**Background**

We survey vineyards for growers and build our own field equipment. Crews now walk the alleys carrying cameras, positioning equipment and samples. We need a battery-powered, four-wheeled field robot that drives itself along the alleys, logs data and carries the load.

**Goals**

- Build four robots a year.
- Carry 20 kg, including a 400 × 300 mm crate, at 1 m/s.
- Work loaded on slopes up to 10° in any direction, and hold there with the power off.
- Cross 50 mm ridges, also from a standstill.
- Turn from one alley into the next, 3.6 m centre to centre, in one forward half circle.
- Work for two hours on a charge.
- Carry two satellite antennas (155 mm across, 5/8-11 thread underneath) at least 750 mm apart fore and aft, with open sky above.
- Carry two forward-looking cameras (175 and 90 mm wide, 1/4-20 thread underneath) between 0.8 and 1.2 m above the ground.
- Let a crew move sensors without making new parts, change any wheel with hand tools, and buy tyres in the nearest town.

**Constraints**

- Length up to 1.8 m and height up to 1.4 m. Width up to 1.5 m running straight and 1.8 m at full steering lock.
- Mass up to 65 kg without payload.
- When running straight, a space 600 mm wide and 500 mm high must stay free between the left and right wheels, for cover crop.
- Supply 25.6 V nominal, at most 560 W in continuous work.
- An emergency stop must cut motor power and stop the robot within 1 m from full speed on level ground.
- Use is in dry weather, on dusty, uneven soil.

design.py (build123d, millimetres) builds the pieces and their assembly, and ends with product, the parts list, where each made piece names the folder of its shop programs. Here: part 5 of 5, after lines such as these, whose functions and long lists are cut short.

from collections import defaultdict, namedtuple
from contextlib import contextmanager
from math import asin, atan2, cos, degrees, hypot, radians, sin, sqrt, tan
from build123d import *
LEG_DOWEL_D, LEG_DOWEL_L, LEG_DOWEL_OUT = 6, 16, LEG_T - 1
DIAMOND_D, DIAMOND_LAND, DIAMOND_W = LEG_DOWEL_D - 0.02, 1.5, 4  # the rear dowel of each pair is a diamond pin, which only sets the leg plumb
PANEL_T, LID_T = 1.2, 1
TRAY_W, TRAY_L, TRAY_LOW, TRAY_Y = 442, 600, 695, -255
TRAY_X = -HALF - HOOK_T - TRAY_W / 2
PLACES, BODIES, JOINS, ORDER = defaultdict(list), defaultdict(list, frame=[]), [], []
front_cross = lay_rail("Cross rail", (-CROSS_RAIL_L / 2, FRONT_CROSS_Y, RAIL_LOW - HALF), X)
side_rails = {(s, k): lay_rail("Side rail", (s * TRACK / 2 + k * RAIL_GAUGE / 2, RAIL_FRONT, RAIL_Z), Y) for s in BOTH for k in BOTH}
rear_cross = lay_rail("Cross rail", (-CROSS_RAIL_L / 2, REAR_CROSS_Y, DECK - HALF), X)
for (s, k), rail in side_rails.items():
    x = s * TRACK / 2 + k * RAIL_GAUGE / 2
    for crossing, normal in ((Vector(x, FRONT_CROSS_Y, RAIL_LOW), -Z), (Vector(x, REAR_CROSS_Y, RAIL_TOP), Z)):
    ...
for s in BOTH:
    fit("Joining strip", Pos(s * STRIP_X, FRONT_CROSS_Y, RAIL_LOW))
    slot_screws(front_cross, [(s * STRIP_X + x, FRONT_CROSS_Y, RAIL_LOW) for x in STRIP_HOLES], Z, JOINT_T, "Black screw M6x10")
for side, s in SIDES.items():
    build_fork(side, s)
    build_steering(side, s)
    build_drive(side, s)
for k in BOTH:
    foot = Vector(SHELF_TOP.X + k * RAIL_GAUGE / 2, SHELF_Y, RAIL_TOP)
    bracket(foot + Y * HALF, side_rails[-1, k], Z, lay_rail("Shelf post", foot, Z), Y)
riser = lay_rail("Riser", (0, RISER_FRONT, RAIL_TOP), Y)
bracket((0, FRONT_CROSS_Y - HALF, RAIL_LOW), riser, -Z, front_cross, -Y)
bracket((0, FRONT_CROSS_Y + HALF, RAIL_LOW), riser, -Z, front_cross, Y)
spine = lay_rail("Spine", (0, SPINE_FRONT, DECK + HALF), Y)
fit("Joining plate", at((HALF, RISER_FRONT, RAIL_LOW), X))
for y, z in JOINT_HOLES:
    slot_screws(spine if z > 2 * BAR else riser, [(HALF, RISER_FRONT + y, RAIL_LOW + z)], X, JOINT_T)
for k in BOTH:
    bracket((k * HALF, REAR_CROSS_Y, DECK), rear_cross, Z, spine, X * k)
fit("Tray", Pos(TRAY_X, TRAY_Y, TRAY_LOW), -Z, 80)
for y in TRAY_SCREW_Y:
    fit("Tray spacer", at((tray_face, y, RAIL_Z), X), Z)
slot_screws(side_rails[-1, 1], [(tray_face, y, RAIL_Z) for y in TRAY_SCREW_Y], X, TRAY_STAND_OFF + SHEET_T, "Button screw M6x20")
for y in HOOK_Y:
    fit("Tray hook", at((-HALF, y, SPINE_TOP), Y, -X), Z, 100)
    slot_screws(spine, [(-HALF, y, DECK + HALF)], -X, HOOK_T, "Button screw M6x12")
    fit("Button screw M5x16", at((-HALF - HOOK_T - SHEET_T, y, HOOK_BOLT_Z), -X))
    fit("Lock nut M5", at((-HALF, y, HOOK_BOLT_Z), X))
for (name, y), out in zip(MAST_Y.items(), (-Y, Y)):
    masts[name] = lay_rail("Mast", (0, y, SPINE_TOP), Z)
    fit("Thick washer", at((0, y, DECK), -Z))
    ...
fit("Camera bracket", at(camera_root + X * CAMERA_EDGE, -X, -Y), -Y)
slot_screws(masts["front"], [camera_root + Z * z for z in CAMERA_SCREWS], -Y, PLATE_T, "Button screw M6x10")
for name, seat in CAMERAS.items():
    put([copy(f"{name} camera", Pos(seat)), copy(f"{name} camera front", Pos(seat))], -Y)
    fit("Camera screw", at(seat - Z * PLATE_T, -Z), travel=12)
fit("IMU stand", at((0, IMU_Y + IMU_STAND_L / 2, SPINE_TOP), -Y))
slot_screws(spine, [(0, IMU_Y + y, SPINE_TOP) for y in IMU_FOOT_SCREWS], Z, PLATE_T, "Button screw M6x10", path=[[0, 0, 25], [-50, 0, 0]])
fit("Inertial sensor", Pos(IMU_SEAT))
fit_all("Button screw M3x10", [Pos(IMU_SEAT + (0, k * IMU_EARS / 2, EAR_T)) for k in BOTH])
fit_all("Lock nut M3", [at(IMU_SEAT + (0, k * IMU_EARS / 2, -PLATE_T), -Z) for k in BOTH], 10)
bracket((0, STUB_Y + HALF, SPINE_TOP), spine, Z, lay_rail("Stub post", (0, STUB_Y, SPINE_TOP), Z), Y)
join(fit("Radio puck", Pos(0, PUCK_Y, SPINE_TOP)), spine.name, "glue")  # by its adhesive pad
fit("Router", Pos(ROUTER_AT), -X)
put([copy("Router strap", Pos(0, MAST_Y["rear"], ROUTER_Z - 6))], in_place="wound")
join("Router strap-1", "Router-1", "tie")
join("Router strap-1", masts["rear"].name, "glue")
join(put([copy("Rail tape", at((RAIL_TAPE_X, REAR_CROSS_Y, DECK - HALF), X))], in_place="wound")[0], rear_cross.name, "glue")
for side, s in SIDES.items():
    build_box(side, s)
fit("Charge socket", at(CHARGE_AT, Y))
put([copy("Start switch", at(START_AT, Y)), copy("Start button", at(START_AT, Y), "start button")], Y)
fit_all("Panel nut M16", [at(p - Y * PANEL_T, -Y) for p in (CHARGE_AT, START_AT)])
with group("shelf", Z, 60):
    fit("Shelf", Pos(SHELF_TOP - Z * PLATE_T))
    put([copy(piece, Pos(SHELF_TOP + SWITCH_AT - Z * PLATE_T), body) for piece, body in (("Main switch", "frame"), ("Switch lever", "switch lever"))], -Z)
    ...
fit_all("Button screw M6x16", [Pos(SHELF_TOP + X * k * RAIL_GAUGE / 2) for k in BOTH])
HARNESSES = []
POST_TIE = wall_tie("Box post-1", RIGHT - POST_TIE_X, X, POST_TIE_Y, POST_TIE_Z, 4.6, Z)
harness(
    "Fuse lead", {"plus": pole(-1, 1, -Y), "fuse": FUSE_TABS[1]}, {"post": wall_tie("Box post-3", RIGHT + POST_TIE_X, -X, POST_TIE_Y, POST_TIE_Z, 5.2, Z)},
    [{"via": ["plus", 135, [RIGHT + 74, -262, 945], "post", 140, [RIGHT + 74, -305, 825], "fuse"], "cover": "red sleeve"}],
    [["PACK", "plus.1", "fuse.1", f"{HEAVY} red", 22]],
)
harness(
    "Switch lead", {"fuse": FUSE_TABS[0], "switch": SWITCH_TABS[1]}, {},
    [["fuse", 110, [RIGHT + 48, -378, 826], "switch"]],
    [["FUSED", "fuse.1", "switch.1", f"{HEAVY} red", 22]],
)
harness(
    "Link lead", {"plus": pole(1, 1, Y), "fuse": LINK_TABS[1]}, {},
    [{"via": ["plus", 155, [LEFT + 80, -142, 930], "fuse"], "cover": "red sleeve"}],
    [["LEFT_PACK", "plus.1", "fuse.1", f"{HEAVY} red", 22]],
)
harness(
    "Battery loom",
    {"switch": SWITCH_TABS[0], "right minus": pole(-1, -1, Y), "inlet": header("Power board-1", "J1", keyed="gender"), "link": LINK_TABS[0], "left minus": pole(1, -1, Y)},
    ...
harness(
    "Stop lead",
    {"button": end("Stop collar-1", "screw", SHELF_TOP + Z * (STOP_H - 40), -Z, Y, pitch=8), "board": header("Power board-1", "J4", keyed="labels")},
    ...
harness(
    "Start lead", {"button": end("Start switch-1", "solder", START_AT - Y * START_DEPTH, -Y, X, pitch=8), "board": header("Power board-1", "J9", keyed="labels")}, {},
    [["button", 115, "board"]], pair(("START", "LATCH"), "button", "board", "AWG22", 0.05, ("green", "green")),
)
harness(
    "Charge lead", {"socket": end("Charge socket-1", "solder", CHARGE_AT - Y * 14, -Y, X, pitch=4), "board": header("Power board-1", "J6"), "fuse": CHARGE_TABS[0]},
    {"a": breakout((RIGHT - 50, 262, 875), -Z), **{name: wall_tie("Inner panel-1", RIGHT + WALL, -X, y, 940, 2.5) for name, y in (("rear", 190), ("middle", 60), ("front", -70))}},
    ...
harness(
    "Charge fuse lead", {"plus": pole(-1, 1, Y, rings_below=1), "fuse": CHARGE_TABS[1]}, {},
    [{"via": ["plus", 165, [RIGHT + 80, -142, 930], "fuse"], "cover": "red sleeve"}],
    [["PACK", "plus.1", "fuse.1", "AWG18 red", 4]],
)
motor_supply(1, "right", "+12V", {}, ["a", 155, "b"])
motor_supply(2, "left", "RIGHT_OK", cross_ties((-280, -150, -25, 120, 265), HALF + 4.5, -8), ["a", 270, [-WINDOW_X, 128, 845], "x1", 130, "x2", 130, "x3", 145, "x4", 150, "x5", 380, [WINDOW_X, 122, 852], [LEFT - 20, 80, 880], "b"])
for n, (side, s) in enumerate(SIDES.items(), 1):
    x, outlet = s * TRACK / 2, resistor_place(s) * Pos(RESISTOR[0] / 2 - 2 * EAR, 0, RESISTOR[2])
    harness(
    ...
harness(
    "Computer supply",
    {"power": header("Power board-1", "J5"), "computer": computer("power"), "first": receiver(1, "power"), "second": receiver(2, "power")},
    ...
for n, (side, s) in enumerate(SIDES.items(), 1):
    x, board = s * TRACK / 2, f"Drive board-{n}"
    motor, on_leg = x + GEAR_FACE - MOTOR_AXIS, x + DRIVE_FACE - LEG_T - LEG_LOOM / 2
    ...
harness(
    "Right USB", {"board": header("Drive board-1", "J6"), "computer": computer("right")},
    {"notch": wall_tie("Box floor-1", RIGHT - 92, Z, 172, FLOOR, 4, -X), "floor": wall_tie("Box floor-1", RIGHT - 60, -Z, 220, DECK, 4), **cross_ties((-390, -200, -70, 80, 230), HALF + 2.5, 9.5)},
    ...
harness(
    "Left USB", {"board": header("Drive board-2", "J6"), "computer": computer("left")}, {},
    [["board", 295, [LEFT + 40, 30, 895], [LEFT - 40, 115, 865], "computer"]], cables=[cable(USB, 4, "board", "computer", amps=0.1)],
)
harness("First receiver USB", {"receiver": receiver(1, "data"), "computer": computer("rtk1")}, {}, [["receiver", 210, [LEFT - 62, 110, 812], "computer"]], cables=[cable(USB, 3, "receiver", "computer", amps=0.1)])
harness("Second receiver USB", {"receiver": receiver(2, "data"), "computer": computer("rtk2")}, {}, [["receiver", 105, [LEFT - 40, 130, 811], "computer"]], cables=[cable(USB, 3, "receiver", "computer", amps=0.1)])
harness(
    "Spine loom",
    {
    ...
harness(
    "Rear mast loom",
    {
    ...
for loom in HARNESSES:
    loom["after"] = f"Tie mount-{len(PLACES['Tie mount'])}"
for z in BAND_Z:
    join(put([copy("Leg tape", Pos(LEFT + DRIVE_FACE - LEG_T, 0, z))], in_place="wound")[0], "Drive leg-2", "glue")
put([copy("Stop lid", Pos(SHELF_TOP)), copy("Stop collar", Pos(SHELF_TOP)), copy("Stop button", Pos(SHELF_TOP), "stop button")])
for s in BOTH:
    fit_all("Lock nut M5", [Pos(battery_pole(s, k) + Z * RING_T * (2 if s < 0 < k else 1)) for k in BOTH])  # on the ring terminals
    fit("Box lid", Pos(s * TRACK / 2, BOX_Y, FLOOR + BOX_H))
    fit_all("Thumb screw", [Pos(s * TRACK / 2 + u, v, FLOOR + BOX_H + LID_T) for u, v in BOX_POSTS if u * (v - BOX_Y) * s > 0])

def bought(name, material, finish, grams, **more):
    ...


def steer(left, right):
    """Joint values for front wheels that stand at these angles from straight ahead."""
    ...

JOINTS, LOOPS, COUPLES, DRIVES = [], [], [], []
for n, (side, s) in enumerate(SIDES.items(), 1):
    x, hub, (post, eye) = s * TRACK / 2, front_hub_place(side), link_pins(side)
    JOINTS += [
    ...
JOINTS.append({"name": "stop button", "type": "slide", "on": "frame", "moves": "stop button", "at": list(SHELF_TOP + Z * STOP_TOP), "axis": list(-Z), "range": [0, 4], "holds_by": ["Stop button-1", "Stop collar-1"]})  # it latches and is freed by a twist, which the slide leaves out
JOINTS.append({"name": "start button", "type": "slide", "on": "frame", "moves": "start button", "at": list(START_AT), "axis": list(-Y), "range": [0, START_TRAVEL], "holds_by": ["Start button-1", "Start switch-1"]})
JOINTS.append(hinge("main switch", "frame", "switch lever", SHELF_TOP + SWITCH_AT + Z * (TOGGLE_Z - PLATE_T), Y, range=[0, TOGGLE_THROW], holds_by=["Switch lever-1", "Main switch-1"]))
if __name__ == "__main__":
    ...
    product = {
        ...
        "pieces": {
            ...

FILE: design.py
            "Button screw M5x10": {"bought": "ISO7380 M5x10"},
            "Button screw M5x16": {"bought": "ISO7380 M5x16"},
            "Button screw M6x10": {"bought": "ISO7380 M6x10"},
            "Button screw M6x12": {"bought": "ISO7380 M6x12"},
            "Button screw M6x14": {"bought": "ISO7380 M6x14"},
            "Button screw M6x16": {"bought": "ISO7380 M6x16"},
            "Button screw M6x20": {"bought": "ISO7380 M6x20"},
            "Button screw M6x35": {"bought": "ISO7380 M6x35"},
            "Button screw M6x40": {"bought": "ISO7380 M6x40"},
            "Cap screw M3x10": {"bought": "ISO4762 M3x10", "finish": "blackened steel"},
            "Cap screw M3x35": {"bought": "ISO4762 M3x35", "finish": "blackened steel"},
            "Cap screw M4x10": {"bought": "ISO4762 M4x10", "finish": "blackened steel"},
            "Cap screw M4x12": {"bought": "ISO4762 M4x12", "finish": "blackened steel"},
            "Cap screw M5x16": {"bought": "ISO4762 M5x16", "finish": "blackened steel"},
            "Cap screw M5x30": {"bought": "ISO4762 M5x30", "finish": "blackened steel"},
            "Cap screw M5x35": {"bought": "ISO4762 M5x35", "finish": "blackened steel"},
            "Cap screw M6x25": {"bought": "ISO4762 M6x25", "finish": "blackened steel"},
            "Cap screw M6x35": {"bought": "ISO4762 M6x35", "finish": "blackened steel"},
            "Cap screw M6x40": {"bought": "ISO4762 M6x40", "finish": "blackened steel"},
            "Cap screw M8x45": {"bought": "ISO4762 M8x45", "finish": "blackened steel"},
            "Countersunk screw M3x10": {"bought": "ISO10642 M3x10", "material": "stainless steel 304", "finish": "stainless steel"},
            "Countersunk screw M4x20": {"bought": "ISO10642 M4x20"},
            "Tapping screw 2.9x16": {"bought": "TAPPING 2.9x16"},
            "Tapping screw 2.9x9.5": {"bought": "TAPPING 2.9x9.5"},
            "Lock nut M3": {"bought": "ISO10511 M3"},
            "Lock nut M5": {"bought": "ISO7040 M5"},
            "Lock nut M6": {"bought": "ISO7040 M6"},
            "Lock nut M8": {"bought": "ISO7040 M8"},
            "Dowel": {"bought": "ISO2338 4x12"},
            "Leg dowel": {"bought": "ISO2338 6x16"},
            "Diamond pin": bought(f"diamond locating pin {LEG_DOWEL_D} m6 x {LEG_DOWEL_L}, head {DIAMOND_D:g} x {LEG_DOWEL_OUT}, steel", "steel", "ground steel", 2.9),
        },
        "bodies": BODIES,
        "joins": JOINS,
        "joints": JOINTS,
        "loops": LOOPS,
        "couples": COUPLES,
        "drives": DRIVES,
        "rolls": {"along": [0, -1, 0], "wheels": [["right front wheel", "Tyre-1"], ["right drive", "Tyre-2"], ["left front wheel", "Tyre-3"], ["left drive", "Tyre-4"]]},
        "tools": [{"on": "Tray-1", "at": [TRAY_X, TRAY_Y, TRAY_LOW + PANEL_T], "payload_kg": 20}],
        "carries": [{"on": ["Tray-1"], "newtons": 200}],
        "harnesses": HARNESSES,
        "order": ORDER,
        "show": [
            {"move": {"roll": 500, **steer(0, 0)}, "seconds": 1.5},
            {"move": {"roll": 800, **steer(35, 21)}, "seconds": 1.4},
            {"move": {"roll": 1200, **steer(-21, -35)}, "seconds": 2},
            {"move": {"roll": 1600, **steer(0, 0)}, "seconds": 1.4},
        ],
        "spec": {"grams": 50000, "volts": 25.6, "watts": 560},
    }
